Our survey crews photograph farmland and quarries from the air, and the multicopters they use land every half hour.
We want a small hand-launched, twin-boom electric aeroplane that flies a still camera along mapping lines by itself.

1. Volume: 40 aircraft a year.
2. Payload: cameras of 100 to 400 g, looking straight down and shielded from grit, with no ballast. The largest has a body of 110 x 62 x 38 mm, a lens 44 mm across and 27 mm long, and a 1/4-20 tripod socket.
3. Flying mass: 2.5 kg with the heaviest camera.
4. Endurance: 2 hours on one charge, reserve included. Mapping at about 50 km/h, and 60 km/h for the way home.
5. Supply: 11.1 V, to suit our chargers. Full power: 350 W.
6. One person launches it by hand. It lands on its belly in grass or stubble, sinking at up to 1.5 m/s, and flies again without repair.
7. Span up to 2.0 m, length up to 1.35 m. Packed, nothing is longer than 1.0 m.
8. Turns and gusts: 4 g.
9. Summer air of up to 40 °C.
10. It takes our fleet's autopilot (82 x 50 x 16 mm), satellite receiver with compass (50 mm across, 14 mm high), 900 MHz data radio and 433 MHz control receiver.
11. The crew can make the drive dead from outside. The aircraft must still steer if the motor's supply is cut.
12. The battery is changed in the field without tools.
13. Cost: 2,500 euros to build, without camera and fleet avionics. Tooling for the whole programme stays under 4,000 euros.
14. The maker is a small unmanned-aircraft workshop with lathe, mill, router, laser, printers, a composites bench and an electronics bench. It can buy mouldings, castings, pressed and bent metal, machined parts, moulded foam and carbon stock.

## Design

Three needs pull against each other: two hours in the air, 2.5 kg, and almost no tooling. I start with energy. Twelve 18650 cells of 3.3 Ah, three rows of four with the rows in series, give 12 x 3.3 x 3.7 = 147 Wh, or 73 W for two hours. Nine cells would leave 55 W. If the aircraft glides at 10 to 1, level flight at 50 km/h takes about 2.8 N x 13.9 m/s = 39 W, and at 55 percent drive efficiency that is 71 W from the battery. So twelve cells it is, 540 g of them, with hardly anything to spare.

**Where the propeller goes**

A propeller on the nose would meet the stubble first. A motor on each boom needs two controllers and two mounts. I put one pusher behind the pod, between the booms. An 11 x 5 inch propeller turns at about 9,000 rpm and takes 0.28 N m. A 950 rpm/V outrunner gives 0.01 N m an ampere, so about 30 A drives it directly, with no reducer. Its two ball bearings carry the propeller. I expect 15 N of static thrust.

The booms stand 470 mm apart, which leaves 235 - 12.5 - 139.5 = 83 mm beside each blade tip. The stabiliser between them, 93 mm in chord, has a tail volume of about 0.5 in an aircraft 1.2 m long.

The shaft is 53.5 mm above the skid and the blades reach out 139.5 mm. With skid and tail keels on the ground, the ground passes about 43 mm below the shaft at the propeller. A rigid blade clears it only within asin(43/139.5) = 18 degrees of level, one landing in five. Taller skids would add drag for the whole flight, so I use a bought folding propeller. Turning holds the blades open: 0.0072 kg x 0.0625 m x (942 rad/s)² = 400 N on each, or 28 MPa in its M3 bolt in double shear. When the controller brakes the motor, the air swings the blades aft and the ground pushes them the rest of the way.

**A wing that comes apart at the booms**

The span is 1.8 m, with chords of 186 and 144 mm: 0.297 m². At the full 2.0 m the stall would fall by only 5 percent, while the joints would bend a fifth harder. The packing limit rules out a one-piece wing. Split at the middle, the joint would see 24 N m at 4 g, right above the battery. Split at the booms, each panel lifts 40 N, centred 322 mm out: 13 N m. A bent aluminium tube, 14 mm across with 1 mm walls, carries that at 13,000 / 124 = 105 MPa, against a yield of about 275. It slides into a 16 mm carbon centre spar, which sees at most 24,000 / 160 = 150 MPa. A pin clocks each panel and one screw keeps it on.

**Foam without moulds**

Moulded bead foam would be lightest, but pod, hatch and wing each need a mould, and that breaks the tooling limit. I rout them from block. The block weighs about 150 kg/m³, several times as much as bead foam, so I cut bays into the wing from below, leave at least 2.5 mm of skin above them, and close them with 0.125 mm polyester film. Routing from two sides asks for open pockets and round inside corners.

Fittings with curved faces and crossing bores, such as boom sockets, tail fittings and ribs, are printed in PA12 powder, where shape costs nothing extra. Trays and bulkheads are laser-cut birch plywood that tabs together. Spars and booms are stock carbon tube cut to length. The firewall is 4 mm phenolic laminate, with 480 mm² of air holes between the motor controller and the motor.

For the landing, ½ x 2.87 kg x (1.5 m/s)² = 3.2 J arrives under the nose. A hollow bumper forks over a plywood keel, which spreads the blow into shelf, bulkhead and floor. A glass longeron in each rim runs on from the shelf to the wing's rail.

**Balancing on the battery**

The camera sits 190 mm ahead of the wing, behind a 3 mm glass pane sunk 6 mm into the belly. Taking 300 g out there moves the balance point aft by 300 x 230 / 2,575 = 27 mm, 16 percent of the chord. A fixed battery would need ballast. Mine runs on two feet in a slot of the tray and is pinned in one of six places over 60 mm, which takes back 14 mm. To change it, the crew lifts off the magnet-held hatch, unplugs the pack, pulls out the stop, slides the pack forward and lifts. The camera stays in.

**Steering on its own feed**

Five identical thin servos move ailerons, elevator and rudders. At 60 km/h the dynamic pressure is 170 Pa. Over a whole aileron, acting at half its chord, that is 170 x 0.0137 m² x 0.018 m = 0.04 N m. The servo stalls at 0.35, and its 10 mm arm on an 11.5 mm horn makes that 0.40.

Two feeds leave the battery. The motor's runs through a 40 A fuse, the protection board and a loop plug on the pod's starboard wall, about 220 mm ahead of the propeller. The controls' feed is tapped ahead of all these, through 7.5 A. The compass sits in the nose, away from the power leads. Wing leads lie in covered channels and tail leads inside the booms. Panels connect by latched sockets on slack leads, and pushing a boom home mates its plug. Hoses join the nose probe and two side ports to the airspeed sensor.

**Building it**

The plywood frame goes into the pod with the controller on it, then rails, power board and avionics. The motor goes onto cross mount and firewall, and that unit onto the pod. The centre section is wired, plugged in and held by four nylon screws. Panels and tail follow, then cowl, propeller, deck, camera and battery. With the wing off, the power board unscrews from above, but its power leads must be unsoldered before it lifts out.

**Check against the brief**

- Volume: not shown yet. None of the pieces we make needs a mould, but 40 a year is nearly one a week, and the hours of routing, printing and bonding are still to be added up.
- Cameras: the largest fits, its lens ending 3.5 mm above the pane, and is shielded. Smaller ones: missed. The cradle's screw meets a tripod socket 19 mm behind the camera's front; thinner cameras have theirs elsewhere and need printed cradles of their own, to be drawn to the models that the crews name. No ballast: missed by a little. I want the balance point at 25 to 33 percent of the chord; I estimate 32 with 100 g and 24 with 400 g. The wing must sit further forward and the battery travel further, by amounts to be worked out with the lighter foam.
- Mass: missed. Camera 400, battery 610, wing 760, pod 415, booms and tail 335, drive 220 and avionics 135 make 2,875 g, 15 percent over. That is the price of block foam. Wing, pod and tail must be cut from bead-foam block, still without moulds, and the printed fittings thinned, to shed 375 g; the foam's skins may need to be thicker.
- Two hours, 50 and 60 km/h: missed on paper. The estimate leaves only 2 W for avionics and servos, and no reserve. At 2.5 kg, flight at 50 km/h takes 2.45 N x 13.9 m/s / 0.55 = 62 W; whether the 11 W left suffice for avionics, servos, the faster way home and a reserve is to be worked out, then tested.
- 11.1 V, 350 W: met. That is 31.5 A, and with up to 5 A for the controls 9.1 A a cell against 10. As the voltage sags, the controller's limit of 35 A keeps it to 10.
- Hand launch: to be tested. At a lift coefficient of 1.25 it stalls near 40 km/h, which asks for a hard throw into the wind. The propeller follows the thrower's hand, so the autopilot is set to hold the motor still until it senses that the aircraft has flown clear; the throw then has no thrust to help it, and the height lost before the propeller pulls must be calculated beforehand. This hold is tried first with the propeller off.
- Belly landing: to be tested, above all the blades' folding, which leaves only some 15 mm over the ground.
- Size: met, 1.80 by 1.20 m against 2.0 by 1.35. The longest packed piece is the pod with blades folded, 0.83 m against 1.0.
- 4 g: the joiner holds on paper. The spar's 150 MPa is still to be compared with its maker's compressive strength, as the tube is wrapped for torsion; the bonds are to be tested.
- 40 °C: to be tested. The servos' converter may overheat if all five stalled for long.
- Fleet avionics: met. The shelf carries the autopilot of 82 x 50 x 16 mm, the satellite receiver of 50 x 14 mm and both radios, drawn at 57 x 30 x 12 and 45 x 19 x 7 mm.
- Dead drive from outside, and separate steering: met.
- Battery without tools: met.
- Cost: not costed. Routed foam, prints, laser-cut sheet and stock tube serve it, but before release parts and labour must be priced against 2,500 euros, and all jigs and tools against the 4,000 for tooling.

The model that follows has neither the lighter, rebalanced airframe nor the smaller cameras' cradles yet. I won't release it before they are drawn and the tests above are passed.

design.py (build123d, millimetres) builds the pieces and their assembly, and ends with product, the parts list, where each made piece names the folder of its shop programs. Its other words: bodies: what moves as one, the first standing still; joins: how the copies of a body hold; joints: a tree, each at 0 in the pose drawn; holds_by: the pair that keeps a setting, or hand, or load; stops: copies that meet at the end of a range; loops: pins that close a linkage; cables: drawn only; order: each copy with the way it comes from, and how far; show: about six seconds of the product at work; in_place: wound, tied or threaded where it sits; yearly: how many are made in a year; spec: the ratings, loads, sizes and flows of such a product; drives: what moves each axis; tools: tool points with their payload; balances: it walks, flies, swims or balances. Part 1 of 4:

FILE: design.py
"""Surveyor: a hand-launched twin-boom mapping aircraft of foam and carbon, with a folding pusher propeller.

The airframe is drawn about the wing's leading edge: x to port, y aft, z up from the pod's parting plane.
"""
import math
from bisect import bisect
from functools import cache

from build123d import *


X, Y, Z = Vector(1, 0, 0), Vector(0, 1, 0), Vector(0, 0, 1)
SIDES = (1, -1)  # port, starboard
CUT = Mode.SUBTRACT
GLUE, PRINT_PLAY = 0.1, 0.4  # play on the diameter: of a seat in foam, and of a printed hole
PLY = 3

# ---- Pod: rows of y, half width, height above and depth below the parting plane
NOSE_Y = -510
POD_ROWS = [(NOSE_Y, 10, 10, 10), (-505, 18, 19, 17), (-495, 28, 31, 25), (-480, 38, 44, 33), (-440, 54, 63, 46), (-380, 63, 73, 55),
            (-310, 64, 72, 58), (-210, 59, 64, 58), (-110, 54, 57, 58), (0, 51, 53, 58), (65, 48, 47, 58), (110, 41, 39, 51),
            (150, 32, 30, 38), (175, 25, 24, 27), (186, 21, 21, 22), (194, 16, 16, 16)]
ROOM_ROWS = [(-492, 22, 25, 19), (-480, 31, 36, 26), (-440, 46, 58, 40), (-380, 55, 69, 48), (-310, 56, 68, 49), (-210, 51, 60, 49), (-110, 46, 53, 49),
             (0, 43, 49, 49), (65, 40, 43, 49), (110, 34, 32, 45), (160, 24, 17, 28)]
POD_FULL, ROOM_FULL = (2.2, 2.6), (2.35, 3)  # above and below; 2 would be an ellipse
FOAM_FRONT, HATCH_END, FOAM_END, COWL_END = -480, -45, 147.5, POD_ROWS[-1][0]
SEAM = 0.4
BELLY = -53  # flat for the skid
SKIN, NOSE_WALL = 1.2, 1  # walls of the printed shells
INLET_D, PITOT_D, PITOT_HUB, PITOT_L = 14, 4, (NOSE_Y + 4, NOSE_Y + 18), 26
STATIC_AT, STATIC_D, TEE_X, BARB = (-275, -16), 4, 4, (2, 5)  # y and z of a static port in each side; joined by a tee, they cancel sideslip
VENT_Y, VENT_Z, VENT_TILT, VENT_D, VENT_BORE = -348, 46, 34, 14, 11
CROWN_Y, CROWN_D = -332, 6  # a second, small vent
GRIP_Y, GRIP_SIZE = -60, (4.5, 16, 7)  # a finger notch in each side of the hatch
SCOOP_AT, SCOOP_D = (100, -22), 24  # y and z of an air scoop under each wing root
ARMING_AT, BUTTON_AT, BEZEL_D, BEZEL_T, BUTTON_D = (-28, -24), (-62, -24), 25, 1.2, 7  # y and z on the starboard side
BUMPER_Y, BUMPER_D, BUMPER_H = -367, 32, 21
BUMPER_POST, BUMPER_FORK = 12, (-46, -35)  # its post forks over the nose keel between these heights
SKID_Y, SKID_T = (-350, 80), 0.5
STIFFENER_Y, STIFFENER_Z, STIFFENER_X, STIFFENER_W, STIFFENER_T, SLOT_SAW, SLOT_W = (-357, -267), -11, 59, 4, 1.5, 20, 1.6
SIDE_SEAM_Y, SIDE_SEAM_Z, SIDE_SEAM_D, SIDE_SEAM_DEPTH = -22, (-12, -40), 6, 0.4  # a short seam in the port wall, below the wing's leading edge
# Port and starboard magnets are poled against each other, so that their fields cancel at the compass.
MAGNET_D, MAGNET_H, HATCH_MAGNETS, DECK_MAGNETS = 5, 3, (-430, -150), (-25,)
PIN_D, PIN_L, PIN_SOCKET, HATCH_PIN_Y = 3, 12, (3.2, 7), -75
# The deck's pins dip into the firewall. With the hatch off, the deck slides forward along them, up the wing's back, and lifts away.
DECK_PINS, DECK_RISE, DECK_PIN_OUT = [(10, 24.6), (-10, 24.6)], 20, 4
DECK_WAY = Vector(0, -math.cos(math.radians(DECK_RISE)), math.sin(math.radians(DECK_RISE)))

# ---- Inside the pod
TRAY_Z, TRAY_HALF = -40, 33
TRAY_TOP = TRAY_Z + PLY
NOSE_BULKHEAD, FRONT_BULKHEAD, WING_BULKHEAD, REAR_BULKHEAD = -262, -122, -4, 71  # front faces
BAY_HALF, BAY_TENON, SIDE_WAY = 30.5, 24, ((33, 39), (-24, -7))  # the battery's bay, and a way for leads and air on each side of it
TAB_W, SHELF_TAB_X, SHELF_TAB_W, PLY_PLAY = 20, 33, 6, 0.4
AVIONICS_FRONT, GPS_TONGUE, NOSE_KEEL_FRONT, NOSE_KEEL_TAB = -340, (18, -386), -382, (-32, -12)
# A longeron runs unbroken from the shelf's front edge to the wing rail, past the stiffener; a ledge bonds the shelf to it
LONGERON, SHELF_LEDGE = [(57.4, AVIONICS_FRONT), (40.2, 65)], (-5, 3)  # the ends of its inner edge; the ledge's sides, from that edge
ESC_Z, ESC_Y, ESC_SIZE, ESC_SHELF_HALF, ESC_INLETS, TIE_Y, TIE_W = -29, 112.5, (25, 50, 10), 14, [(-7, 102), (7, 102)], 110, 2.5
ESC_TOP = ESC_Z + PLY + ESC_SIZE[2]
RAIL_T, RAIL_INNER, RAIL_TURN = 6, 18, 100
RAIL_TAB, ESC_SHELF_TAB = (21, 26), (8, 13)  # from x to x; these four tabs carry the firewall
WING_SCREWS, SEAT_W = [(36, 22), (27, 108)], 10
BLIND_NUT_D, NUT_PROUD = 5.5, 1.5  # the wing's nuts stand proud of the rails and locate it
# The battery is three rows of four cells of 3.3 Ah, the rows in series. It stands under the wing's leading edge, on two feet that run in a slot of the tray.
CELL_D, CELL_L, CELL_CAP, CELL_PITCH, CELL_PLAY, PLATE_T, WRAP, BARRIER_T = 18.4, 65.3, 1.2, 19.5, 0.3, 0.3, 0.2, 0.3  # the longest 18650
CELL_SPOTS = [(row * CELL_PITCH, (k - 1.5) * CELL_PITCH) for row in (-1, 0, 1) for k in range(4)]
VALLEYS, VALLEY_D, COLLAR_D = [(s * CELL_PITCH / 2, k * CELL_PITCH) for k in (-1, 0, 1) for s in SIDES], 4.6, 6.4  # leads rise in the front two
# A round peg locates the base on the lower holder. A second clocks it; its flats take up the error in their distance
ROUND_PEG, FLAT_PEG, PEG_FLATS = VALLEYS[2], VALLEYS[5], 2
PACK_R, BASE_T, HOLDER_H, LID_H, LID_HALF, LID_WALL = 10.15, 1, 4, 10, 20, 0.9
# Each plate lies in a nest of its holder, whose rib parts it from the other plate and covers the rims of the cans.
NEST_H, PLATE_R, PLATE_PEG_D, PLATE_GAP, POLE_TAB = 0.8, 6, 9.6, 5, (10, 6)  # the tab's width at its root and at its round end
PLATE_X = {2: CELL_PITCH / 2, 1: -CELL_PITCH}  # of the lower plates, by the rows that each joins
PACK_FRONT, CELL_Z = -1.5 * CELL_PITCH - PACK_R, TRAY_TOP + BASE_T + NEST_H
CELL_TOP = CELL_Z + CELL_L
LID_Z = CELL_TOP + NEST_H
GUARD_Z, GUARD_SIZE = LID_Z + BARRIER_T, (42, 46, 4.5)
FUSE_X, FUSE_SIZE, CONTROL_FUSE_X, CONTROL_FUSE_SIZE = -1.5, (19, 12, 5), 12, (4, 10, 3)
# With the hatch off and the stop out, it slides forward until its feet reach their keyholes, and lifts out behind the camera.
FEET, FOOT_L, FOOT_T, SPINE_W, PACK_SLIDE, PULL_TAB = [(-26, 20), (26, 14)], 10, 1.7, 6, 86, (25, 26, 19)  # y and width of each foot
STOP_X, STOP_LEAN, STOP_W, STOP_L, STOP_TENON, STOP_LUG, TRIM_PITCH, TRIM_PLACES = 20, 8, 12, 83, 8, 6, 12, 6
STOP_Y = PACK_FRONT - 3.2
STOP = Pos(STOP_X, STOP_Y, 0) * Rot(STOP_LEAN, 0, 0)  # measured from the tray's top
CAMERA_Y, CAMERA_Z, CAMERA_SIZE, LENS_D, LENS_L, LENS_WAYS = -190, -14, (62, 110, 38), 44, 27, (48, 39)  # openings round the lens's barrel and its front
TRIPOD_Z = CAMERA_Z + CAMERA_SIZE[2] / 2
# The pane lies 6 mm up in the belly, under the shoulder of a seat that ties floor and tray together. A frame, screwed on from outside, holds it on a gasket.
WINDOW_D, WINDOW_EAR, WINDOW_SLEEVE, WINDOW_CLEAR, WINDOW_MOUTH, WINDOW_SHOULDER, WINDOW_BODY = 48, 5.6, 1, 35, 43, 2, (44, -47)  # the last: the seat's width above that height
PANE_D, PANE_T, PANE_RECESS, GASKET_T, GASKET_SQUEEZE, WINDOW_CBORE = 40, 3, 6, 2, 0.6, (6.2, 2.1)
WINDOW_SCREWS = [(0, s * (WINDOW_D / 2 - WINDOW_EAR) * math.sqrt(2)) for s in SIDES]
WINDOW_Z = BELLY - SKID_T
PANE_Z = WINDOW_Z + PANE_RECESS
GASKET_Z = PANE_Z - GASKET_T + GASKET_SQUEEZE
CRADLE_SCREWS, CRADLE_T, PAD_T = [(s * 22, CAMERA_Y - 62) for s in SIDES], 2, 2
HOOK_X, HOOK_Y, HOOK_W, HOOK_SLIDE = 20, CAMERA_Y + CAMERA_SIZE[1] / 2 - 1, 8, 4.5  # the cradle's rear end hooks under the tray
PILOT_AT, PILOT_SIZE, DAMPER, DAMPER_GRID = (4, -300), (50, 82, 16), (12, 12, 4), (34, 60)
BOARD_Y, BOARD_SIZE, BOARD_R, BOARD_T, SPACER_L = 64, (64, 44), 3, 1.6, 5
BOARD_HOLES = [(x, y) for x in (-28, 28) for y in (-18, 18)]
BOARD_Z = ESC_Z + PLY + SPACER_L
# With the wing off, the board is unscrewed from above and lifts out between the rails; its nuts stay in the shelf.
BOARD_WAY, BOARD_NUT_D, BOARD_LOBE = BOARD_SIZE[0] + 1, 4.2, 11
BATTERY_PADS, ESC_PADS, CONTROL_PAD = [(-20, -17), (-12, -17)], [(-20, 17), (-12, 17)], (-4.6, 16.5)  # plus, minus
PILOT_HEADER, WING_HEADER = (10, -17.5), (26, 0)
HEADER_SIZE, HEADER_NOSE, WING_PLUG_SIZE = (22, 8.3, 9.6), (20.4, 6.4, 7), (21, 7, 3)  # JST PUD, 20 poles
GPS_AT, RADIO_AT, SENSOR_AT, RECEIVER_AT = (0, -367), (-38, -291), (40, -326), (39, -282)
# Flanged connectors of the XT60 kind: width and screw pitch for two poles and for three.
XT_SIZES, XT_T, XT_L, XT_NOSE, XT_PITCH, XT_FLANGE, XT_CUP = {2: (16, 20.4), 3: (22, 29)}, 8.2, 12, 8, 7.2, 1.6, 4
POWER_Z = GUARD_Z + XT_T / 2 + 0.1

# ---- Drive
FIREWALL_T, CROSS_T, CROSS_R, MOTOR_D, MOTOR_L = 4, 2.5, 21, 35, 37.5
CROSS_BOLTS = [(CROSS_R * math.cos(a), CROSS_R * math.sin(a)) for a in map(math.radians, (45, 135, 225, 315))]
MOTOR_BOLTS = [(x * r / CROSS_R, y * r / CROSS_R) for (x, y), r in zip(CROSS_BOLTS, (9.5, 12.5) * 2)]  # the 19 x 25 cross of a 35 mm outrunner
SUNK_D = 6.72  # ISO 10642 M3
COWL_Y = FOAM_END + FIREWALL_T
COWL_SCREWS, COWL_LUG, COWL_OUTLET = [(22.5, -20.5), (-22.5, -20.5), (0, -31)], 2.5, ((-14, 14), (159, 188))
LEAD_HOLE = (0, -19.5, 10)  # x, z, diameter
FIREWALL_HOLES = [("the mount's screws", 3.4, CROSS_BOLTS), ("the cowl's screws", 1.7, COWL_SCREWS), ("the motor's shaft", 9, [(0, 0)]),
                  ("the motor's leads", LEAD_HOLE[2], [LEAD_HOLE[:2]]), ("air over the motor", 15, [(0, 16)]), ("air beside the motor", 11, [(-13, 0), (13, 0)]),
                  ("air off the controller", 6, [(s * x, z) for s in SIDES for x, z in ((21, -12), (10, -20))])]
MOTOR_Y = COWL_Y + CROSS_T
MOTOR_BEARINGS = (1, 26)
ADAPTER_D, ADAPTER_T, ADAPTER_L, ADAPTER_PCD, STUD_D, RELIEF = 22, 4, 35, 15, 6, (11, 13, 4.7)
ADAPTER_SCREWS = [(ADAPTER_PCD / 2 * math.cos(a), ADAPTER_PCD / 2 * math.sin(a)) for a in map(math.radians, (0, 120, 240))]
ADAPTER_HOLE, ADAPTER_CBORE, ADAPTER_PILOT, SHAFT_D = 2.9, (5.3, 2.6), (4.05, 2), 4  # for ISO 4762 M2.5 screws
STUD_KEY, STUD_DRILL = (3.05, 3.5), (3, 5)  # a 3 mm hexagon key holds the stud while a ring spanner turns the nut
PROP_D, PROP_PITCH, HUB_D, HUB_T = 279, 127, 20, 9
BLADE_ROWS = [(23, 12, 4.6), (35, 21, 3.6), (55, 26, 3), (80, 26, 2.4), (105, 21, 1.8), (125, 14, 1.3), (135, 9, 1), (PROP_D / 2, 4, 0.8)]  # radius, chord, thickness
# Each blade swings freely in a fork of the hub. Turning holds it open; once the motor is braked, the air or the ground folds it aft, beside the spinner.
FOLD_R, FORK_W, ROOT_W, ROOT_T, ROOT_PLAY, ROOT_TAPER = 17.5, 13, 8, 7, 0.2, 2
FOLD_BOLT, FOLD_SHANK, FOLD_PLAY = (3, 18), 12, 0.05  # M3; the blade turns on the plain shank
FOLD_RANGE = (-3.4, 92.6)  # the fork's floor stops the root's heel short of the wing, and its back short of the other blade
PROP_Y = MOTOR_Y + MOTOR_L + ADAPTER_T
SPINNER_D, SPINNER_L, SPINNER_BAND, SPINNER_R, SPINNER_TIP, SPINNER_ROOM, SPINNER_THREAD, SPINNER_DRILL = 26, 31, 5, 42, 3, (14, 9.5), 23.5, (5, 25.5)

# ---- Wing: a flat-bottomed section with a straight leading edge
HALF_SPAN, ROOT_CHORD, TIP_CHORD, ROOT_THICK, TIP_THICK = 900, 186, 144, 23.5, 19.5
EDGE_T = 1.5  # trailing edges
AILERON_CHORD, HINGE_THICK, AILERON_X, AILERON_L, END_GAP = 36, 10.5, 630, 380, 1.5
BOOM_X, DIHEDRAL, CAP_X = 235, 1.3, 885
SPAR_Y, SPAR_Z, SPAR_D, SPAR_BORE, SPAR_END = 52, 10, 16, 14.1, 500  # a telescoping tube's bore is 0.1 over size
TIP_SPAR_X, TIP_SPAR_D, TIP_SPAR_BORE = (440, 870), 14, 13
SPAR_RUNS = [((BOOM_X, SPAR_END), SPAR_D), ((SPAR_END, CAP_X + 2), TIP_SPAR_D)]  # the channel fits each tube
TUBE_LEAD = 0.3
SLEEVE_X, SLEEVE_D, MOUNT_SLEEVE = 217.2, 19, (14, 22)  # sockets and mount ribs are bonded to the spar by sleeves
REAR_SPAR_Y, REAR_SPAR_Z, REAR_SPAR_D = 80, 6, 8
JOINER_D, JOINER_WALL, JOINER_LEG, JOINER_R, JOINER_LEAD = 14, 1, 100, 100, 0.4
JOINER_PIN_X, JOINER_PIN_L = 325, 16  # an upright pin sets the joiner's bend and depth in the spar, and the spar in the panel
JOINER_PIN_Z = SPAR_Z - JOINER_D / 2 + JOINER_WALL + 0.15
JOINER_PIN_TOP = JOINER_PIN_Z + JOINER_PIN_L + 0.15
WING_LEAD_Y, TAIL_LEAD_Y, LEAD_Z, CHANNEL_DEPTH, COVER_FILM = 65, 93, 5, 8, 0.125
# Each panel has a plug. Its socket hangs on a slack lead, and is latched on by hand before the joint is pushed home.
PLUG_SIZE, PLUG_NOSE, SOCKET_L, WING_PLUG_AT, PLUG_WALL = (7.8, 5.2, 9), (6.3, 3.6, 4), 6, (BOOM_X + 5.5, 68, 5), 1
SLACK_WAY, SLACK_DEPTH = (63, 73), 15  # room for the slack in the centre section
SOCKET_PLAN = [(-5, 3), (36, 3), (98, 15.5), (190, 15.5)]  # y, half width
FAIRING_ROWS = [(38, 2.5, 19), (60, 6.6, 16.5), (80, 11, 12.3), (99, 14.3, 8.9), (118, 14.6, 8.9), (145, 14.6, 9.8), (170, 14.6, 10.6), (180, 14.2, 11)]  # y, radius, height
BLEND_ROWS = [(104, 11, -0.4, 1), (120, 15.5, 1, 3.5), (138, 18.5, 1.5, 6), (156, 20.5, 1.5, 8), (166, 20.5, 1.5, 8), (174, 18, 1.5, 6)]  # y, half width, and over the wing its lip and brow
ROOT_RIB_T, ROOT_PIN = 3, (80, 8, 5, 36)  # y, z, diameter, length
LOCK_X, LOCK_Y, LOCK_W, LOCK_T, LOCK_LUG = 225, 32, 12, 3.5, 12
CAP_PEGS, CAP_PEG_D, CAP_PEG_L = [(20, 9), (90, 6.5)], 4, 8
LINE_D, LINE_DEPTH, LINE_AT = 1.5, 0.5, 0.17  # the spanwise seam line
NOTCH_X, FILLET_SIZE = 34, (8, 8)
BATTERY_NOTCH = (33.5, 41.5)  # half width and depth, under the deck
FLAT_FROM, TOP_SKIN, LEDGE, BAY_R = 0.09, 2.5, 4, 6.2  # the underside is flat from this share of the chord
PANEL_BAYS, CENTRE_BAYS = [(280, 383), (388, 491), (496, 600), (653, 760), (765, 874)], [(56, 107), (112, 166), (171, 212)]  # from x to x
BAY_FRONT, BAY_BEHIND_SPAR, BAY_TO_HINGE = (22, 40), 63, 13
MOUNT_BOSS, MOUNT_WEB, MOUNT_SEAT = 11, 6, 9

# ---- Booms and tail, measured from the fins' leading edge on the booms' axis
BOOM_D, BOOM_BORE, BOOM_PLAY, BOOM_RISE, COLLAR_Y, COLLAR_Z, BOOM_FREE = 25, 24, 0.5, 2, 180, 11, 410
# At each end a screw draws the boom against the side of its bore, by an insert in a bonded liner.
BOOM_ENDS, BOOM_SCREW_IN, BOOM_BOSS, LINER_END, LINER_INSERT = (-BOOM_FREE - 80, 36), 16, 15.5, 21, 11.6
# Pushing a boom home mates its plug with a receptacle that floats in the floor of the bore; they have no latch, and the boom's screw keeps them together.
DOCK_SIZE, DOCK_FLANGE, DOCK_NOSE, DOCK_BARB = (10, 5.2, 6), (13, 8.2, 1), (6.3, 3.6, 5), 0.8
DOCK_WALL, DOCK_FLOAT, DOCK_ROOM, DOCK_MOUTH = 1.5, 0.25, (15, 10.5), DOCK_FLANGE[2] + 0.3
DOCK_KEY, DOCK_KEY_Y = (5, 3.5, 10), -8  # it stops the boom short of the contacts until the liner's slot is turned onto it
BOOM_SCREWS = (BOOM_ENDS[0] + BOOM_SCREW_IN, BOOM_ENDS[1] - BOOM_SCREW_IN)
TAIL_CHORD, TAIL_HINGE, TAIL_FLAT_END, TAIL_NOSE, TAIL_HINGE_T = 100, 72, 56, 16, 9
FIN_T, FIN_H, FIN_SWEEP, FIN_FOOT, FIN_TOP, KEEL, KEEL_R = 11, 143, 38, 40, 133, 26, 20
STAB_T, STAB_Z, STAB_LE, STAB_RIB_T, STAB_LINE_Y = 12, 27, 7, 8.5, 40
STAB_BLEND = [(1.5, 0), (4, 0.5), (6.2, 1.8), (7.7, 3.7)]  # along the rib, and how far it flares toward the fin
STAB_HALF = BOOM_X - FIN_T / 2 - STAB_RIB_T
STAB_SPAR_Y, STAB_SPAR_Z, STAB_SPAR_D, STAB_SCREWS, STAB_LEAD_Y = 26, -1, 6, (34.5, 57), 46.5
STRIP_Y, STRIP_W, STRIP_T, STRIP_Z = 45.5, 6, 1, (20, 126)
TAIL_LIGHT_Y = 94
FIN_PEG, FIN_CAP_PEGS = (24, 4, 14), [(47, 3, 8), (62, 3, 8)]  # y, diameter, length
RUDDER_Z, RUDDER_ARM_Z, RUDDER_HINGES = (FIN_FOOT + 1, FIN_TOP - 1), 79, (49, 120)
ELEVATOR_X, ELEVATOR_L, ELEVATOR_HINGES, AILERON_HINGES = 110, 219.5, (35, 185), (-170, -60, 60, 170)
TORQUE_D, TORQUE_Y = 3, 14.5  # carbon in the underside of elevator and ailerons takes the horn's torque to their ends

# ---- One linkage for all five surfaces: x along the hinge, y aft, z toward the servo's side
HINGE_GAP, NOSE_GAP, BEVEL_Y, SHANK_D, SHANK_L = 0.5, 0.3, 1.8, 2.5, 11
LINK_L, ARM_L, HORN_L, HORN_PEG_X, HORN_PEG_Y, HORN_PEG_D = 30, 10, 11.5, 6, 8.5, 2.5
SERVO_Z = HORN_L - ARM_L
SERVO_SIZE, SERVO_X, SERVO_Y, LUG_PITCH, LUG_T = (20, 23, 8), 12.5, -23.5, 28, 1.1
SERVO_PLUG_X, SERVO_PLUG_SIZE, FRAME_NOTCH_Z = 26, (6, 4.2, 3.2), 2
FRAME_X, FRAME_SIZE, FRAME_R, FILM_T = 10.25, (28.5, 36), 3.2, 0.3
FRAME_FLOOR = SERVO_Z - SERVO_SIZE[2] / 2
CLEVIS_L, CLEVIS_W, CLEVIS_PIN, PIN_PLAY, ROD_L, HORN_T = 11.5, 5, 1.5, 0.05, 18, 1.5
PIN_HEAD, PIN_TIP, CLIP_GROOVE, CLIP_D, CLIP_T, CLIP_MOUTH = (2.6, 0.5), 1.1, 1.2, 3.2, 0.3, 1.01  # each pin is kept by its head and an E-clip, DIN 6799 1.2
CLIP_AT = CLEVIS_W + PIN_PLAY
AILERON_THROW, ELEVATOR_THROW, RUDDER_THROW = 20, 20, 25

# ---- Where the assemblies lie
AIR = Pos(0, 0, PROP_D / 2)
TAIL = Pos(0, COLLAR_Y, COLLAR_Z) * Rot(BOOM_RISE, 0, 0) * Pos(0, BOOM_FREE, 0)
PANEL = {s: Pos(s * BOOM_X, 0, SPAR_Z) * Rot(0, -s * DIHEDRAL, 0) * Pos(-s * BOOM_X, 0, -SPAR_Z) for s in SIDES}
STAB = TAIL * Pos(0, 0, STAB_Z)
FITTING = {s: TAIL * Pos(s * BOOM_X, 0, 0) for s in SIDES}
FIN = {s: FITTING[s] * Rot(0, s * 90, 0) for s in SIDES}  # a fin is drawn lying on its inboard side
SWEEP = math.degrees(math.atan((ROOT_CHORD - TIP_CHORD) / HALF_SPAN))
AILERON_Y = ROOT_CHORD - (ROOT_CHORD - TIP_CHORD) * AILERON_X / HALF_SPAN - AILERON_CHORD + HINGE_GAP
AILERON_AXIS = {s: Pos(s * AILERON_X, AILERON_Y, HINGE_THICK / 2) * Rot(0, 0, -s * SWEEP) * Rot(0, 180, 0) for s in SIDES}
ELEVATOR_AXIS = Pos(0, TAIL_HINGE, 0) * Rot(0, 180, 0)
RUDDER_AXIS = {s: Pos(-s * RUDDER_ARM_Z, TAIL_HINGE, 0) * Rot(0, 180, 0) for s in SIDES}
CONTROLS = [  # name, hinge frame, the side of the arm on which the servo lies, hinge points along the axis, throw
    ("port aileron", PANEL[1] * AILERON_AXIS[1], 1, AILERON_HINGES, AILERON_THROW),
    ("starboard aileron", PANEL[-1] * AILERON_AXIS[-1], -1, AILERON_HINGES, AILERON_THROW),
    ("elevator", STAB * ELEVATOR_AXIS, 1, [-s * x for s in SIDES for x in ELEVATOR_HINGES], ELEVATOR_THROW),
    ("port rudder", FIN[1] * RUDDER_AXIS[1], -1, [z - RUDDER_ARM_Z for z in RUDDER_HINGES], RUDDER_THROW),
    ("starboard rudder", FIN[-1] * RUDDER_AXIS[-1], 1, [RUDDER_ARM_Z - z for z in RUDDER_HINGES], RUDDER_THROW)]


# ======== Features that recur

def facing(at, way):
    """A place whose z points that way."""
    return Plane(Vector(at), z_dir=Vector(way)).location


def upright(y):
    """The place of a flat piece that stands across the pod with its rear face at y."""
    return Pos(0, y, 0) * Rot(90, 0, 0)


def spot(place, *at):
    return (place * Pos(*at)).position


def heading(place, way):
    return spot(place, *way) - place.position


def rod(at, way, d, length, mode=Mode.ADD):
    with Locations(facing(at, way)):
        Cylinder(d / 2, length, align=(Align.CENTER, Align.CENTER, Align.MIN), mode=mode)


def bore(at, way, d, depth, lead=0):
    """A hole, with a lead-in chamfer if asked."""
    rod(at, way, d, depth, CUT)
    if lead:
        with Locations(facing(at, way)):
            Cone(d / 2 + lead, d / 2, lead, align=(Align.CENTER, Align.CENTER, Align.MIN), mode=CUT)


def peg(at, way, d, length):
    """A locating peg with a chamfered tip."""
    rod(Vector(at) - Vector(way) * 0.5, way, d, length)
    with Locations(facing(Vector(at) + Vector(way) * (length - 0.5), way)):
        Cone(d / 2, d / 2 - 0.4, 0.5, align=(Align.CENTER, Align.CENTER, Align.MIN))


def block(xs, ys, zs, mode=Mode.ADD):
    with Locations(tuple(sum(v) / 2 for v in (xs, ys, zs))):
        Box(*(abs(v[1] - v[0]) for v in (xs, ys, zs)), mode=mode)


def oblong(xs, ys, radius=0, mode=Mode.ADD):
    with Locations((sum(xs) / 2, sum(ys) / 2)):
        size = abs(xs[1] - xs[0]), abs(ys[1] - ys[0])
        RectangleRounded(*size, radius, mode=mode) if radius else Rectangle(*size, mode=mode)


def outline(points, mode=Mode.ADD):
    """A polygon, whichever way round its corners are listed."""
    points = list(points)
    turn = sum(a[0] * b[1] - a[1] * b[0] for a, b in zip(points, points[1:] + points[:1]))
    Polygon(*(points if turn > 0 else points[::-1]), align=None, mode=mode)


def holes(points, d):
    with Locations(*points):
        Circle(d / 2, mode=CUT)


def both(points):
    """Half an outline, completed by its mirror image."""
    return [*points, *((-x, y) for x, y in points[::-1])]


def pocket(sketch, z0, z1, mode=CUT):
    extrude(sketch.moved(Pos(0, 0, z0)), z1 - z0, dir=Z, mode=mode)


def plate(sketch, thickness):
    with BuildPart() as part:
        extrude(sketch, thickness, dir=Z)
    return part.part


def other_hand(piece):
    with BuildPart() as part:
        mirror(piece, about=Plane.YZ)
    return part.part


def funnel(at, way, d):
    """A lead-in to a hole in a slanting face."""
    with Locations(facing(at, way)):
        Cone(d / 2 + 1, d / 2, 3, mode=CUT)


def tube(d, inside, length, lead=0):
    with BuildPart() as part:
        rod((0, 0, 0), Z, d, length)
        bore((0, 0, 0), Z, inside, length)
        if lead:
            chamfer(part.edges().filter_by(GeomType.CIRCLE), lead)
    return part.part


def channel(y, z, d, xs):
    """A groove from below with a round roof, for a spar along x."""
    with BuildSketch(Plane.YZ.offset(min(xs))) as section:
        with Locations((y, z - d)):
            SlotCenterToCenter(2 * d, d + GLUE, rotation=90)
    return section.sketch


# ======== Pod

def row_at(rows, y):
    """Half width, height and depth at y, on curves that pass through the rows and never overshoot them."""
    ts, t = [math.sqrt(r[0] - NOSE_Y + 2) for r in rows], math.sqrt(y - NOSE_Y + 2)
    k = min(max(bisect(ts, t) - 1, 0), len(rows) - 2)
    h, f, sizes = ts[k + 1] - ts[k], (t - ts[k]) / (ts[k + 1] - ts[k]), []
    for column in list(zip(*rows))[1:]:
        rates = [(b - a) / (v - u) for a, b, u, v in zip(column, column[1:], ts, ts[1:])]
        slopes = [rates[0], *(2 * p * q / (p + q) if p * q > 0 else 0 for p, q in zip(rates, rates[1:])), rates[-1]]
        sizes.append((1 + 2 * f) * (1 - f) ** 2 * column[k] + f * (1 - f) ** 2 * h * slopes[k] + f * f * (3 - 2 * f) * column[k + 1] + f * f * (f - 1) * h * slopes[k + 1])
    return sizes


def fullness(rows, z):
    above, below = POD_FULL if rows is POD_ROWS else ROOM_FULL
    return above if z > 0 else below


def half_width(rows, y, z):
    w, top, bottom = row_at(rows, y)
    high, full = (top if z > 0 else bottom), fullness(rows, z)
    return w * (1 - abs(z / high) ** full) ** (1 / full)


def skin(side, y, z):
    """A place on the pod's side, with z outward and x aft."""
    def point(dy, dz):
        return Vector(side * half_width(POD_ROWS, y + dy, z + dz), y + dy, z + dz)

    aft, up = point(1, 0) - point(-1, 0), point(0, 1) - point(0, -1)
    return Plane(point(0, 0), x_dir=aft, z_dir=aft.cross(up) * side).location


SCOOPS, STATIC_PORTS = ([skin(s, *at) for s in SIDES] for at in (SCOOP_AT, STATIC_AT))
BEZEL, BUTTON = skin(-1, *ARMING_AT), skin(-1, *BUTTON_AT)


def ring(rows, y, inset=0.0):
    """The pod's section at y, drawn in the xy plane."""
    w, top, bottom = (size - inset for size in row_at(rows, y))
    points = []
    for k in range(32):
        c, s = math.sin(k * math.pi / 16), -math.cos(k * math.pi / 16)
        high, full = (top if s > 0 else bottom), fullness(rows, s)
        r = (abs(c) ** full + abs(s) ** full) ** (-1 / full)
        points.append(Vector(w * r * c, high * r * s))
    return Wire([Edge.make_spline(points, periodic=True, parameters=list(range(33)))])


def lofted(rows, ys, inset=lambda y: 0):
    return Solid.make_loft([upright(y) * ring(rows, y, inset(y)) for y in ys])


@cache
def pod_body():
    return lofted(POD_ROWS, [NOSE_Y, -508, -505, -500, -493, -484, -472, -457, -440, -420, *range(-395, 110, 30), 108, 126, 142, 156, 168, 178, 186, 191, COWL_END])


@cache
def pod_room():
    return lofted(ROOM_ROWS, [-492, -484, -474, -461, -444, -420, *range(-395, 110, 30), 110, 135, 160])


def rim_spots(ys):
    """Points in the middle of the rim, on both sides."""
    return [(s * round((row_at(POD_ROWS, y)[0] + row_at(ROOM_ROWS, y)[0]) / 2, 1), y) for y in ys for s in SIDES]


def foam_shell(ys, zs):
    with BuildPart() as part:
        add(pod_body())
        block((-99, 99), ys, zs, Mode.INTERSECT)
        add(pod_room(), mode=CUT)
    return part.part


def rail_plan(side, grow=0.0):
    """A wing rail, running on past the end of the foam."""
    end, board = FOAM_END + 10, [BOARD_Y + s * (BOARD_SIZE[1] / 2 + 1) for s in SIDES]
    edge = [(round(half_width(POD_ROWS, y, -RAIL_T) - 5) + grow, y + g) for y, g in ((WING_BULKHEAD + PLY, -grow), (60, 0), (90, 0), (120, 0), (end, 0))]
    inner = [(RAIL_INNER, end), (RAIL_INNER, RAIL_TURN), *((BOARD_WAY / 2, y) for y in board), (BAY_HALF, board[1] - 8), (BAY_HALF, edge[0][1])]
    with BuildSketch() as plan:
        outline((side * x, y) for x, y in [*edge, *((x - grow, y) for x, y in inner)])
        fillet(plan.vertices().filter_by(lambda v: v.Y < FOAM_END), 3.2)
    return plan.sketch


def stiffener_slot(side):
    with BuildSketch() as plan:
        with Locations((side * (STIFFENER_X + SLOT_SAW / 2), sum(STIFFENER_Y) / 2)):
            SlotCenterToCenter(STIFFENER_Y[1] - STIFFENER_Y[0], SLOT_SAW, rotation=90)
    return plan.sketch


def longeron_track(side):
    """The ends of the slitting saw's way."""
    return [(side * (x + STIFFENER_W - SLOT_SAW / 2), y) for x, y in LONGERON]


def longeron_slot(side):
    front, rear = longeron_track(side)
    with BuildSketch() as plan:
        SlotCenterPoint(((front[0] + rear[0]) / 2, (front[1] + rear[1]) / 2), rear, SLOT_SAW)
    return plan.sketch


def ledge_plan(side, grow=0.0):
    """Over a longeron, along the avionics shelf."""
    (x0, y0), (x1, y1) = LONGERON
    inner, outer = SHELF_LEDGE
    front, rear = AVIONICS_FRONT - grow, NOSE_BULKHEAD + grow
    with BuildSketch() as plan:
        outline((side * (x0 + (x1 - x0) * (y - y0) / (y1 - y0) + out), y) for out, y in ((inner, front), (outer + grow, front), (outer + grow, rear), (inner, rear)))
        fillet(plan.vertices(), 3.2)
    return plan.sketch


def window_plan(inset=0.0):
    """Round, with an ear fore and aft, about the lens's axis."""
    with BuildSketch() as plan:
        Circle(WINDOW_D / 2 - inset)
        with Locations(*WINDOW_SCREWS):
            Circle(WINDOW_EAR - inset)
        side, ear = ((r - inset) / math.sqrt(2) for r in (WINDOW_D / 2, WINDOW_EAR))
        outline(both([(ear, WINDOW_SCREWS[1][1] - ear), (side, -side), (side, side), (ear, WINDOW_SCREWS[0][1] + ear)]))
    return plan.sketch


WINDOW = Pos(0, CAMERA_Y, 0)
SEAT_INSET = 0.125  # the window's seat is bonded in the foam


def side_seam():
    """The way of the ball that cuts the seam; it runs out at both ends."""
    top, bottom = SIDE_SEAM_Z
    depths = (-0.3, 0.25, *[SIDE_SEAM_DEPTH] * 7, 0.25, -0.3)
    return Edge.make_spline([spot(skin(1, SIDE_SEAM_Y, top + (bottom - top) * k / (len(depths) - 1)), 0, 0, SIDE_SEAM_D / 2 - deep) for k, deep in enumerate(depths)])


def shell_holes():
    """For the hatch pins, the bumper's post and what stands in the walls: mouth, direction, diameter, depth.."""
    walls = [*((place, SCOOP_D + 0.25) for place in SCOOPS), *((place, STATIC_D + GLUE) for place in STATIC_PORTS), (BEZEL, BEZEL_D + 0.25), (BUTTON, BUTTON_D + GLUE)]
    return [*((Vector(at), -Z, PIN_D + GLUE, PIN_L / 2) for at in rim_spots([HATCH_PIN_Y])), (Vector(0, BUMPER_Y, BELLY), Z, BUMPER_POST + GLUE, 8),
            *((spot(place, 0, 0, 1), heading(place, -Z), d, 15) for place, d in walls)]


def make_pod_shell():
    with BuildPart() as part:
        add(foam_shell((FOAM_FRONT, FOAM_END), (BELLY, 0)))
        for side in SIDES:
            pocket(rail_plan(side, GLUE), -RAIL_T, 1)
            pocket(ledge_plan(side, GLUE), -RAIL_T, 1)
            pocket(longeron_slot(side), -RAIL_T - SLOT_W, -RAIL_T)
            pocket(stiffener_slot(side), STIFFENER_Z - SLOT_W / 2, STIFFENER_Z + SLOT_W / 2)
        for at in rim_spots(HATCH_MAGNETS + DECK_MAGNETS):
            bore(at, -Z, MAGNET_D + GLUE, MAGNET_H)
        for hole in shell_holes():
            bore(*hole)
        pocket(window_plan().moved(WINDOW), BELLY - 1, TRAY_Z)
        seam = side_seam()
        with BuildSketch(Plane(seam @ 0, z_dir=seam % 0)):
            Circle(SIDE_SEAM_D / 2)
        sweep(path=seam, mode=CUT)
    return part.part


VENT_AT = Vector(round(half_width(POD_ROWS, VENT_Y, VENT_Z), 1), VENT_Y, VENT_Z)
VENT_WAY = Vector(math.cos(math.radians(VENT_TILT)), 0, math.sin(math.radians(VENT_TILT)))
VENT_HOLES = [(VENT_AT + VENT_WAY * 2, -VENT_WAY, VENT_D + 0.25, 16), (Vector(0, CROWN_Y, round(row_at(POD_ROWS, CROWN_Y)[1]) + 1), -Z, CROWN_D, 9)]
DECK_HOLES = [(Vector(x, FOAM_END, z) - DECK_WAY, DECK_WAY, PIN_D + GLUE, PIN_L - DECK_PIN_OUT + 1) for x, z in DECK_PINS]


def grip_plan():
    deep, length, _ = GRIP_SIZE
    edge = round(row_at(POD_ROWS, GRIP_Y)[0], 1)
    with BuildSketch() as plan:
        for s in SIDES:
            oblong((s * (edge - deep), s * (edge + 6)), (GRIP_Y - length / 2, GRIP_Y + length / 2), 3.2)
    return plan.sketch


def make_hatch():
    with BuildPart() as part:
        add(foam_shell((FOAM_FRONT + SEAM, HATCH_END - SEAM), (0, 99)))
        for at in rim_spots(HATCH_MAGNETS):
            bore(at, Z, MAGNET_D + GLUE, MAGNET_H)
        for at in rim_spots([HATCH_PIN_Y]):
            bore(at, Z, *PIN_SOCKET)
        pocket(grip_plan(), -1, GRIP_SIZE[2])
        for hole in VENT_HOLES:
            bore(*hole)
    return part.part


def saddle():
    """The opening for the wing under the deck."""
    nose, back, wedge = upper_curves(0)
    return [Edge.make_line((0, 0, -1), nose @ 0), nose, back, wedge]


def make_deck():
    edges = saddle()
    closing = Wire.make_polygon([edges[-1] @ 1, (0, ROOT_CHORD, -1), edges[0] @ 0], close=False)
    with BuildPart() as part:
        add(foam_shell((HATCH_END, FOAM_END), (0, 99)))
        extrude(Face(Wire([*edges, *closing.edges()])), 70, dir=X, both=True, mode=CUT)
        for at in rim_spots(DECK_MAGNETS):
            bore(at, Z, MAGNET_D + GLUE, MAGNET_H)
        for hole in DECK_HOLES:
            bore(*hole)
    return part.part


def make_nose_cone():
    def wall(y):
        return NOSE_WALL * math.hypot(1, row_at(POD_ROWS, y + 0.5)[1] - row_at(POD_ROWS, y - 0.5)[1])

    with BuildPart() as part:
        add(pod_body())
        block((-99, 99), (NOSE_Y - 1, FOAM_FRONT), (-99, 99), Mode.INTERSECT)
        add(lofted(POD_ROWS, [-507, -504, -500, -495, -489, FOAM_FRONT - SKIN], wall), mode=CUT)
        extrude(upright(FOAM_FRONT - 1) * Face(ring(ROOM_ROWS, FOAM_FRONT, 0.3)), 7, dir=Y)  # spigot
        extrude(upright(FOAM_FRONT - 3) * Face(ring(ROOM_ROWS, FOAM_FRONT, 0.3 + NOSE_WALL)), 10, dir=Y, mode=CUT)
        rod((0, NOSE_Y + 2, 0), Y, INLET_D + 3, 12)
        bore((0, NOSE_Y, 0), Y, INLET_D, 15, lead=1)
        with Locations(*(Pos(0, NOSE_Y + 9, 0) * Rot(0, a, 0) * Pos(0, 0, -4) for a in (0, 120, 240))):
            Box(1.2, 8, 7.5)  # spokes that carry the pitot probe
        rod((0, PITOT_HUB[0], 0), Y, PITOT_D + 2.8, PITOT_HUB[1] - PITOT_HUB[0])
        bore((0, PITOT_HUB[1], 0), -Y, PITOT_D + PRINT_PLAY, 15, lead=0.3)
    return part.part


def make_vent_rim():
    with BuildPart() as part:
        with BuildSketch(Plane.XZ):
            outline([(VENT_BORE / 2, -10), (VENT_D / 2 - 0.4, -10), (VENT_D / 2, -9.5), (VENT_D / 2, 0), (VENT_D / 2 + 1.5, 0), (VENT_D / 2 + 1.5, 0.5), (VENT_D / 2 + 0.5, 1), (VENT_BORE / 2 + 0.6, 1), (VENT_BORE / 2, 0.4)])
        revolve()
    return part.part


def make_nose_bumper():
    with BuildPart() as part:
        with BuildSketch(Plane.XZ):
            with BuildLine():
                Bezier((BUMPER_D / 2, 0), (BUMPER_D / 2 - 2, -0.6 * BUMPER_H), (BUMPER_D / 4, -BUMPER_H), (0, -BUMPER_H))
                Polyline((0, -BUMPER_H), (0, 0), (BUMPER_D / 2, 0))
            make_face()
        revolve()
        with BuildSketch(Plane.XZ):  # hollow round a post
            outline([(BUMPER_POST / 2, 0), (BUMPER_D / 2 - 2, 0), (BUMPER_D / 2 - 4.8, -8), (BUMPER_POST / 2 + 2, 5.5 - BUMPER_H), (3, 2.5 - BUMPER_H)])
        revolve(mode=CUT)
        seat, top = (z - BELLY for z in BUMPER_FORK)
        peg((0, 0, 0), Z, BUMPER_POST, top)
        block((-(PLY + 0.3) / 2, (PLY + 0.3) / 2), (-BUMPER_POST, BUMPER_POST), (seat, top), CUT)
    return part.part


def make_scoop():
    """A hood that is open toward -x, on a spigot."""
    r, wall = SCOOP_D / 2, 0.9

    def hood(radius):
        with BuildSketch() as half:
            with BuildLine():
                Polyline((0, radius), (-r - 1, radius), (-r - 1, 0), (radius, 0))
                RadiusArc((radius, 0), (0, radius), -radius)
            make_face()
        return half.sketch

    with BuildPart() as part:
        revolve(hood(r + wall), Axis.X, 180)
        revolve(hood(r), Axis.X, 180, mode=CUT)
        with BuildSketch():
            Circle(r + 0.5)
            oblong((-r - 1, 0), (-r - 0.5, r + 0.5))
        extrude(amount=wall)
        peg((0, 0, 0), -Z, SCOOP_D, 6)
        bore((0, 0, wall), -Z, SCOOP_D - 2.4, 8)
    return part.part


def make_arming_bezel():
    width, pitch = XT_SIZES[2]
    with BuildPart() as part:
        rod((0, 0, 0), Z, BEZEL_D + 4, BEZEL_T)
        peg((0, 0, 0), -Z, BEZEL_D, 6)
        with BuildSketch():
            Circle(BEZEL_D / 2 - 1.3)
            Rectangle(BEZEL_D, 5, mode=CUT)
        extrude(amount=-6, mode=CUT)
        Box(width + PRINT_PLAY, XT_T + PRINT_PLAY, 20, mode=CUT)
        for s in SIDES:
            bore((s * pitch / 2, 0, BEZEL_T), -Z, 1.8, 8)
    return part.part


def make_belly_skid():
    with BuildSketch() as plan:
        outline(both([(round(half_width(POD_ROWS, y, BELLY) - 1), y) for y in (SKID_Y[0], -220, 0, SKID_Y[1])]))
        fillet([v for v in plan.vertices() if round(v.Y) in SKID_Y], 15)
        add(window_plan(SEAT_INSET + WINDOW_SLEEVE).moved(WINDOW), mode=CUT)  # the window's seat stands on its rim
    return plate(plan.sketch, SKID_T)


def lens_way(d):
    """Room for the lens as the cradle slides onto its hooks."""
    with BuildSketch() as plan:
        with Locations((0, HOOK_SLIDE / 2)):
            SlotCenterToCenter(HOOK_SLIDE, d, rotation=90)
    return plan.sketch


def make_window_seat():
    (width, waist), pane_top = WINDOW_BODY, PANE_Z + PANE_T
    with BuildPart() as part:
        pocket(window_plan(SEAT_INSET), BELLY, waist, Mode.ADD)
        pocket(lens_way(width), waist, TRAY_Z, Mode.ADD)
        for x, y in WINDOW_SCREWS:
            rod((x, y, waist), Z, 8.4, pane_top + WINDOW_SHOULDER - waist)
        pocket(window_plan(SEAT_INSET + WINDOW_SLEEVE), BELLY, GASKET_Z)
        bore((0, 0, GASKET_Z), Z, PANE_D + PRINT_PLAY, pane_top - GASKET_Z, lead=0.4)
        bore((0, 0, pane_top), Z, WINDOW_CLEAR + 1, WINDOW_SHOULDER)
        pocket(lens_way(LENS_WAYS[1]), pane_top + WINDOW_SHOULDER, TRAY_Z)
        for x, y in WINDOW_SCREWS:
            bore((x, y, GASKET_Z), Z, 4, 5)  # heat-set insert
    return part.part


def make_window_frame():
    """Flush with the skid; its funnel leaves the lens's view free."""
    with BuildPart() as part:
        pocket(window_plan(SEAT_INSET + WINDOW_SLEEVE + PRINT_PLAY / 2), WINDOW_Z, GASKET_Z, Mode.ADD)
        chamfer(part.edges().group_by(Axis.Z)[-1], 0.3)
        with BuildSketch(Plane.XZ):
            outline([(0, WINDOW_Z), (WINDOW_MOUTH / 2, WINDOW_Z), (WINDOW_CLEAR / 2, GASKET_Z - 0.8), (WINDOW_CLEAR / 2, GASKET_Z), (0, GASKET_Z)])
        revolve(mode=CUT)
        for x, y in WINDOW_SCREWS:
            bore((x, y, WINDOW_Z), Z, *WINDOW_CBORE)
            bore((x, y, WINDOW_Z), Z, 3 + PRINT_PLAY, PANE_RECESS)
    return part.part

def make_window_gasket():
    with BuildSketch() as plan:
        Circle(PANE_D / 2)
        Circle(WINDOW_CLEAR / 2, mode=CUT)
    return plate(plan.sketch, GASKET_T)


def make_cowl():
    with BuildPart() as room:  # the screws' lugs grow out of the wall
        add(lofted(POD_ROWS, [COWL_Y - 1, 160, 169, 178, 186, 191, COWL_END + 1], lambda y: SKIN + 0.2))
        for x, z in COWL_SCREWS:
            for out, d in ((1, 9.4), (1.17, 11)):
                bore((out * x, COWL_Y - 2, out * z), Y, d, COWL_LUG + 2)
    with BuildPart() as part:
        add(pod_body())
        block((-99, 99), (COWL_Y, COWL_END + 1), (-99, 99), Mode.INTERSECT)
        with BuildSketch(Plane.YZ):  # the wing's trailing edge runs on into the cowl
            outline([(COWL_Y, 0), (chord(NOTCH_X), 0), (chord(NOTCH_X), EDGE_T), (COWL_Y, wedge_height(NOTCH_X, COWL_Y))])
        extrude(amount=NOTCH_X - 0.3, both=True)
        add(room.part, mode=CUT)
        for x, z in COWL_SCREWS:  # the ways to the screws also let the cooling air out
            bore((x, COWL_Y, z), Y, 2 + PRINT_PLAY, COWL_LUG)
            bore((x, COWL_Y + COWL_LUG, z), Y, 5, 45)
        with BuildSketch(Plane.XY.offset(-45)):  # the cooling air's outlet
            oblong(*COWL_OUTLET, 6)
        extrude(amount=35, mode=CUT)
    return part.part


# ======== Inside the pod

def bulkhead(y, top):
    """The lower half of the room's section, at the bulkhead's narrower face."""
    y = min((y, y + PLY), key=lambda v: sum(row_at(ROOM_ROWS, v)[::2]))
    with BuildSketch() as plan:
        add(Face(ring(ROOM_ROWS, y)))
        oblong((-99, 99), (top, 99), mode=CUT)
    return plan.sketch


def tab_slot(z):
    oblong((-(TAB_W + PLY_PLAY) / 2, (TAB_W + PLY_PLAY) / 2), (z, z + PLY + PLY_PLAY), mode=CUT)


def shelf_tabs(z, grow=0.0, mode=Mode.ADD, depth=(0, PLY)):
    for s in SIDES:
        oblong((s * SHELF_TAB_X - SHELF_TAB_W / 2 - grow, s * SHELF_TAB_X + SHELF_TAB_W / 2 + grow), (z + depth[0] - grow, z + depth[1] + grow), mode=mode)


def make_battery_stop():
    with BuildSketch() as plan:
        oblong((-STOP_W / 2, STOP_W / 2), (STOP_LUG, STOP_L))
        fillet(plan.vertices().group_by(Axis.Y)[-1], 5.5)
        outline(both([(STOP_TENON / 2, STOP_LUG), (STOP_TENON / 2, -6), (STOP_TENON / 2 - 1.5, -8)]))
        with Locations((0, STOP_L - 22)):
            SlotOverall(32, 5, rotation=90, mode=CUT)  # finger grip
    return plate(plan.sketch, PLY)


def make_nose_keel():
    """Takes the bumper's blow into the shelf, the nose bulkhead and 120 mm of the pod's floor."""
    floor = [(y, 0.05 - round(row_at(ROOM_ROWS, y)[2], 1)) for y in (NOSE_KEEL_FRONT, -360, -335, -310, NOSE_BULKHEAD)]
    with BuildSketch() as plan:
        outline([*floor, (NOSE_BULKHEAD, -PLY), (NOSE_KEEL_FRONT + 6, -PLY)])
        oblong((NOSE_BULKHEAD, NOSE_BULKHEAD + PLY), NOSE_KEEL_TAB)
        oblong([BUMPER_Y + s * (BUMPER_POST + PLY_PLAY) / 2 for s in SIDES], (BELLY, BUMPER_FORK[0]), mode=CUT)
        for ys, zs in (((-373, -358), (-31, -9)), ((-352, -320), (-43, -9)), ((-315, -283), (-43, -9)), ((-278, -267), (-43, -22))):
            oblong(ys, zs, 5, CUT)
        holes([STATIC_AT], 3 + GLUE)
    return plate(plan.sketch, PLY)


def make_nose_bulkhead():
    with BuildSketch() as plan:
        add(bulkhead(NOSE_BULKHEAD, -PLY))
        shelf_tabs(-PLY)
        tab_slot(TRAY_Z)
        oblong([s * (PLY + PLY_PLAY) / 2 for s in SIDES], (NOSE_KEEL_TAB[0] - PLY_PLAY / 2, NOSE_KEEL_TAB[1] + PLY_PLAY / 2), mode=CUT)
        for s in SIDES:
            for xs, zs in (((6, 25), (-32, -8)), ((29, 46), (-29, -8))):
                oblong([s * x for x in xs], zs, 5, CUT)
    return plate(plan.sketch, PLY)


def bay_bulkhead(y, notch=0.0):
    """Open for the battery, with a notch for its rear foot if that passes."""
    xs, zs = SIDE_WAY
    with BuildSketch() as plan:
        add(bulkhead(y, 0))
        outline(both([(BAY_TENON, TRAY_Z), (BAY_TENON, TRAY_TOP), (BAY_HALF, TRAY_TOP), (BAY_HALF, 10)]), CUT)
        for s in SIDES:
            oblong([s * x for x in xs], zs, 1.5, CUT)
        if notch:
            oblong((-notch / 2, notch / 2), (TRAY_Z - FOOT_T - 1, TRAY_Z), mode=CUT)
    return plate(plan.sketch, PLY)


def make_front_bulkhead():
    return bay_bulkhead(FRONT_BULKHEAD)


def make_wing_bulkhead():
    return bay_bulkhead(WING_BULKHEAD, FEET[1][1] + 2)


def make_rear_bulkhead():
    """Open above the controller's shelf, so that the air passes."""
    with BuildSketch() as plan:
        add(bulkhead(REAR_BULKHEAD, -RAIL_T))
        tab_slot(TRAY_Z)
        oblong([s * BOARD_WAY / 2 for s in SIDES], (ESC_Z, 0), mode=CUT)
    return plate(plan.sketch, PLY)


def make_tray():
    ends, play = (NOSE_BULKHEAD + PLY, REAR_BULKHEAD), PLY_PLAY / 2
    with BuildSketch() as plan:
        outline(both([(min(math.floor(half_width(ROOM_ROWS, y, TRAY_Z) - 0.3), TRAY_HALF), y) for y in (ends[0], FRONT_BULKHEAD, ends[1])]))
        oblong((-TAB_W / 2, TAB_W / 2), (ends[0] - PLY, ends[1] + PLY))
        for s in SIDES:
            for y in (FRONT_BULKHEAD, WING_BULKHEAD):
                oblong((s * (BAY_TENON - play), s * 50), (y - play, y + PLY + play), mode=CUT)
            oblong([s * HOOK_X + t * (HOOK_W / 2 + 0.3) for t in SIDES], (HOOK_Y - play, HOOK_Y + 3.3 + HOOK_SLIDE), mode=CUT)
        oblong([s * (SPINE_W / 2 + 0.3) for s in SIDES], (FEET[0][0] - PACK_SLIDE, FEET[1][0] + FOOT_L / 2 + 0.5), mode=CUT)
        for y, width in FEET:
            with Locations((0, y - PACK_SLIDE)):
                Rectangle(width + 0.8, FOOT_L + 0.8, mode=CUT)
        lean = PLY * math.tan(math.radians(STOP_LEAN))
        with Locations(*((STOP_X, STOP_Y + lean / 2 - k * TRIM_PITCH) for k in range(TRIM_PLACES))):
            Rectangle(STOP_TENON + PLY_PLAY, PLY + lean + PLY_PLAY, mode=CUT)
        add(lens_way(LENS_WAYS[1]).moved(WINDOW), mode=CUT)
        holes(CRADLE_SCREWS, BLIND_NUT_D + 0.3)
        for xs, ys in (((-26, 26), (-244, -218)), ((-26, 26), (-157, -143)), ((-26, -14), (-114, -64)), ((-26, -12), (-58, -10)), ((11, 26), (-35, -10)),
                       ((-25, -12), (5, 32)), ((12, 25), (5, 32)), ((-23, 23), (38, 64))):
            oblong(xs, ys, 5, CUT)
    return plate(plan.sketch, PLY)


def make_avionics_shelf():
    """A tongue on its front carries the satellite receiver, over the nose keel."""
    rear, (half, tip) = NOSE_BULKHEAD + PLY, GPS_TONGUE
    with BuildSketch() as plan:
        outline(both([(round(half_width(ROOM_ROWS, y, -PLY), 1), y) for y in (*range(AVIONICS_FRONT, rear - 10, 20), rear)]))
        oblong((-half, half), (tip, AVIONICS_FRONT + 10), 6)
        for side in SIDES:
            add(ledge_plan(side))
        shelf_tabs(NOSE_BULKHEAD, PLY_PLAY / 2, CUT, (0, 2 * PLY))
        for xs, ys in (((-21, -4), (-322, -278)), ((4, 32), (-322, -278)), ((-49, -27), (-314, -271)), ((-49, -24), (-335, -325)), ((-13, -3), (-381, -346)), ((3, 13), (-381, -346))):
            oblong(xs, ys, 4.5, CUT)
    return plate(plan.sketch, PLY)


def make_shelf_ledge():
    return plate(ledge_plan(1), PLY)


BOARD_BOLTS = [(x, y + BOARD_Y) for x, y in BOARD_HOLES]


def make_controller_shelf():
    """Carries the power board, and behind it the motor controller."""
    with BuildSketch() as plan:
        with Locations((0, BOARD_Y)):
            RectangleRounded(BOARD_SIZE[0], BOARD_SIZE[1] + 2, 6)
        with Locations(*BOARD_BOLTS):
            Circle(BOARD_LOBE / 2)
        oblong((-ESC_SHELF_HALF, ESC_SHELF_HALF), (BOARD_Y, FOAM_END))
        for s in SIDES:
            oblong([s * x for x in ESC_SHELF_TAB], (FOAM_END, COWL_Y - 0.3))
        oblong((-23, 23), (BOARD_Y - 18, REAR_BULKHEAD - 2), 6, CUT)
        holes(BOARD_BOLTS, BOARD_NUT_D + 0.3)
        holes([(0, ESC_Y + y) for y in (-31, -13, 5, 23)], 13)
    return plate(plan.sketch, PLY)


def make_wing_rail():
    with BuildSketch() as plan:
        add(rail_plan(1))
        oblong((0, 99), (FOAM_END, COWL_END), mode=CUT)
        oblong(RAIL_TAB, (FOAM_END, COWL_Y - 0.3))
        holes(WING_SCREWS, BLIND_NUT_D + 0.3)
    return plate(plan.sketch, RAIL_T)


def make_wing_seat():
    """Fills the gap between the pod's rim and the wing's leading edge."""
    chin = lower_curve(0)
    with BuildPart() as part:
        with BuildSketch(Plane.YZ):
            with BuildLine():
                Spline([((chin @ t).Y, (chin @ t).Z) for t in (0.08, 0.15, 0.25, 0.35, 0.45, 0.55)])
                Polyline(((chin @ 0.55).Y, (chin @ 0.55).Z), ((chin @ 0.55).Y, 0), (0, 0), (0, (chin @ 0.08).Z), ((chin @ 0.08).Y, (chin @ 0.08).Z))
            make_face()
        extrude(amount=SEAT_W / 2, both=True)
    return part.part


def firewall_slots():
    """For the tabs of the rails and the controller's shelf, and for the deck's pins."""
    play, dip = 0.35, DECK_PIN_OUT * DECK_WAY.Z
    with BuildSketch() as plan:
        for s in SIDES:
            for (inner, outer), low, high in ((RAIL_TAB, -RAIL_T, 0), (ESC_SHELF_TAB, ESC_Z, ESC_Z + PLY)):
                oblong((s * (inner - play), s * (outer + play)), (low - play, high + play), 1.1)
        with Locations(*((x, z - dip / 2) for x, z in DECK_PINS)):
            RectangleRounded(PIN_D + 0.3, PIN_D + dip + 0.7, 1.1)
    return plan.sketch


def make_firewall():
    with BuildSketch() as plan:
        add(Face(ring(POD_ROWS, COWL_Y - FIREWALL_T / 2)))
        add(firewall_slots(), mode=CUT)
        for _, d, spots in FIREWALL_HOLES:
            holes(spots, d)
    return plate(plan.sketch, FIREWALL_T)


def make_cross_mount():
    with BuildPart() as part:
        with BuildSketch() as plan:
            for angle in (45, 135):
                SlotCenterToCenter(2 * CROSS_R - 1, 10, rotation=angle)
            fillet([v for v in plan.vertices() if v.center().length < 10], 4)
            holes(CROSS_BOLTS, 3.4)
            holes([(0, 0)], 8)
        extrude(amount=CROSS_T)
        with Locations(*((x, y, CROSS_T) for x, y in MOTOR_BOLTS)):
            CounterSinkHole(1.7, SUNK_D / 2, counter_sink_angle=90)
    return part.part


def make_camera_cradle():
    w, length, _ = CAMERA_SIZE
    floor, foot = CAMERA_Z - PAD_T, TRAY_TOP
    ends = CAMERA_Y - length / 2, CAMERA_Y + length / 2
    with BuildPart() as part:
        with BuildSketch(Plane.XY.offset(floor - CRADLE_T)):
            oblong((-w / 2 - 2, w / 2 + 3), (ends[0] - 2, ends[1] + 2), 2)
            holes([(0, CAMERA_Y)], LENS_WAYS[0])
            with Locations((0, CAMERA_Y - 39), (0, CAMERA_Y + 39)):
                RectangleRounded(48, 20, 5, mode=CUT)
        extrude(amount=CRADLE_T)
        for y, way in zip(ends, (-1, 1)):  # end walls that stand on the tray
            block((-31, 31), (y + way * 0.3, y + way * 2), (foot, CAMERA_Z + 8))
            block((-13, 13), (y - 3, y + 3), (foot, floor - CRADLE_T - 1), CUT)
            for s in SIDES:  # gussets take the camera's surge on landing
                with BuildSketch(Plane.YZ.offset(s * 26)):
                    outline([(y + way, foot), (y + way, floor - 1), (y - way * 22, floor - 1)])
                extrude(amount=CRADLE_T / 2, both=True)
        for x, y in CRADLE_SCREWS:
            rod((x, y, foot), Z, 12.4, 5)
            block((x - 6, x + 6), (y, ends[0]), (foot, foot + 5))
            bore((x, y, foot), Z, 4.5, 5)
        for s in SIDES:
            with BuildSketch(Plane.YZ.offset(s * HOOK_X)):
                outline((HOOK_Y + y, TRAY_Z + z) for y, z in ((3, 7), (0, 7), (0, -0.2), (-2.5, -0.2), (-4, -0.9), (-4, -2.2), (3, -2.2)))
            extrude(amount=HOOK_W / 2, both=True)
        with BuildSketch(Plane.YZ.offset(w / 2)):
            outline([(CAMERA_Y - 30, floor), (CAMERA_Y + 30, floor), (CAMERA_Y + 10, TRIPOD_Z + 10), (CAMERA_Y - 10, TRIPOD_Z + 10)])
            holes([(CAMERA_Y, TRIPOD_Z)], 6.8)
        extrude(amount=3)
    return part.part


def make_camera_pad():
    with BuildSketch() as plan:
        RectangleRounded(CAMERA_SIZE[0] - 2, CAMERA_SIZE[1] - 2, 4)
        Circle(LENS_WAYS[0] / 2, mode=CUT)
    return plate(plan.sketch, PAD_T)


def make_damper():
    with BuildSketch() as plan:
        RectangleRounded(*DAMPER[:2], 2)
    return plate(plan.sketch, DAMPER[2])


def around_cells(rows, radius):
    """An outline round so many rows of cells."""
    with BuildSketch() as plan:
        if rows > 1:
            RectangleRounded((rows - 1) * CELL_PITCH + 2 * radius, 3 * CELL_PITCH + 2 * radius, radius)
        else:
            SlotCenterToCenter(3 * CELL_PITCH, 2 * radius, rotation=90)
    return plan.sketch
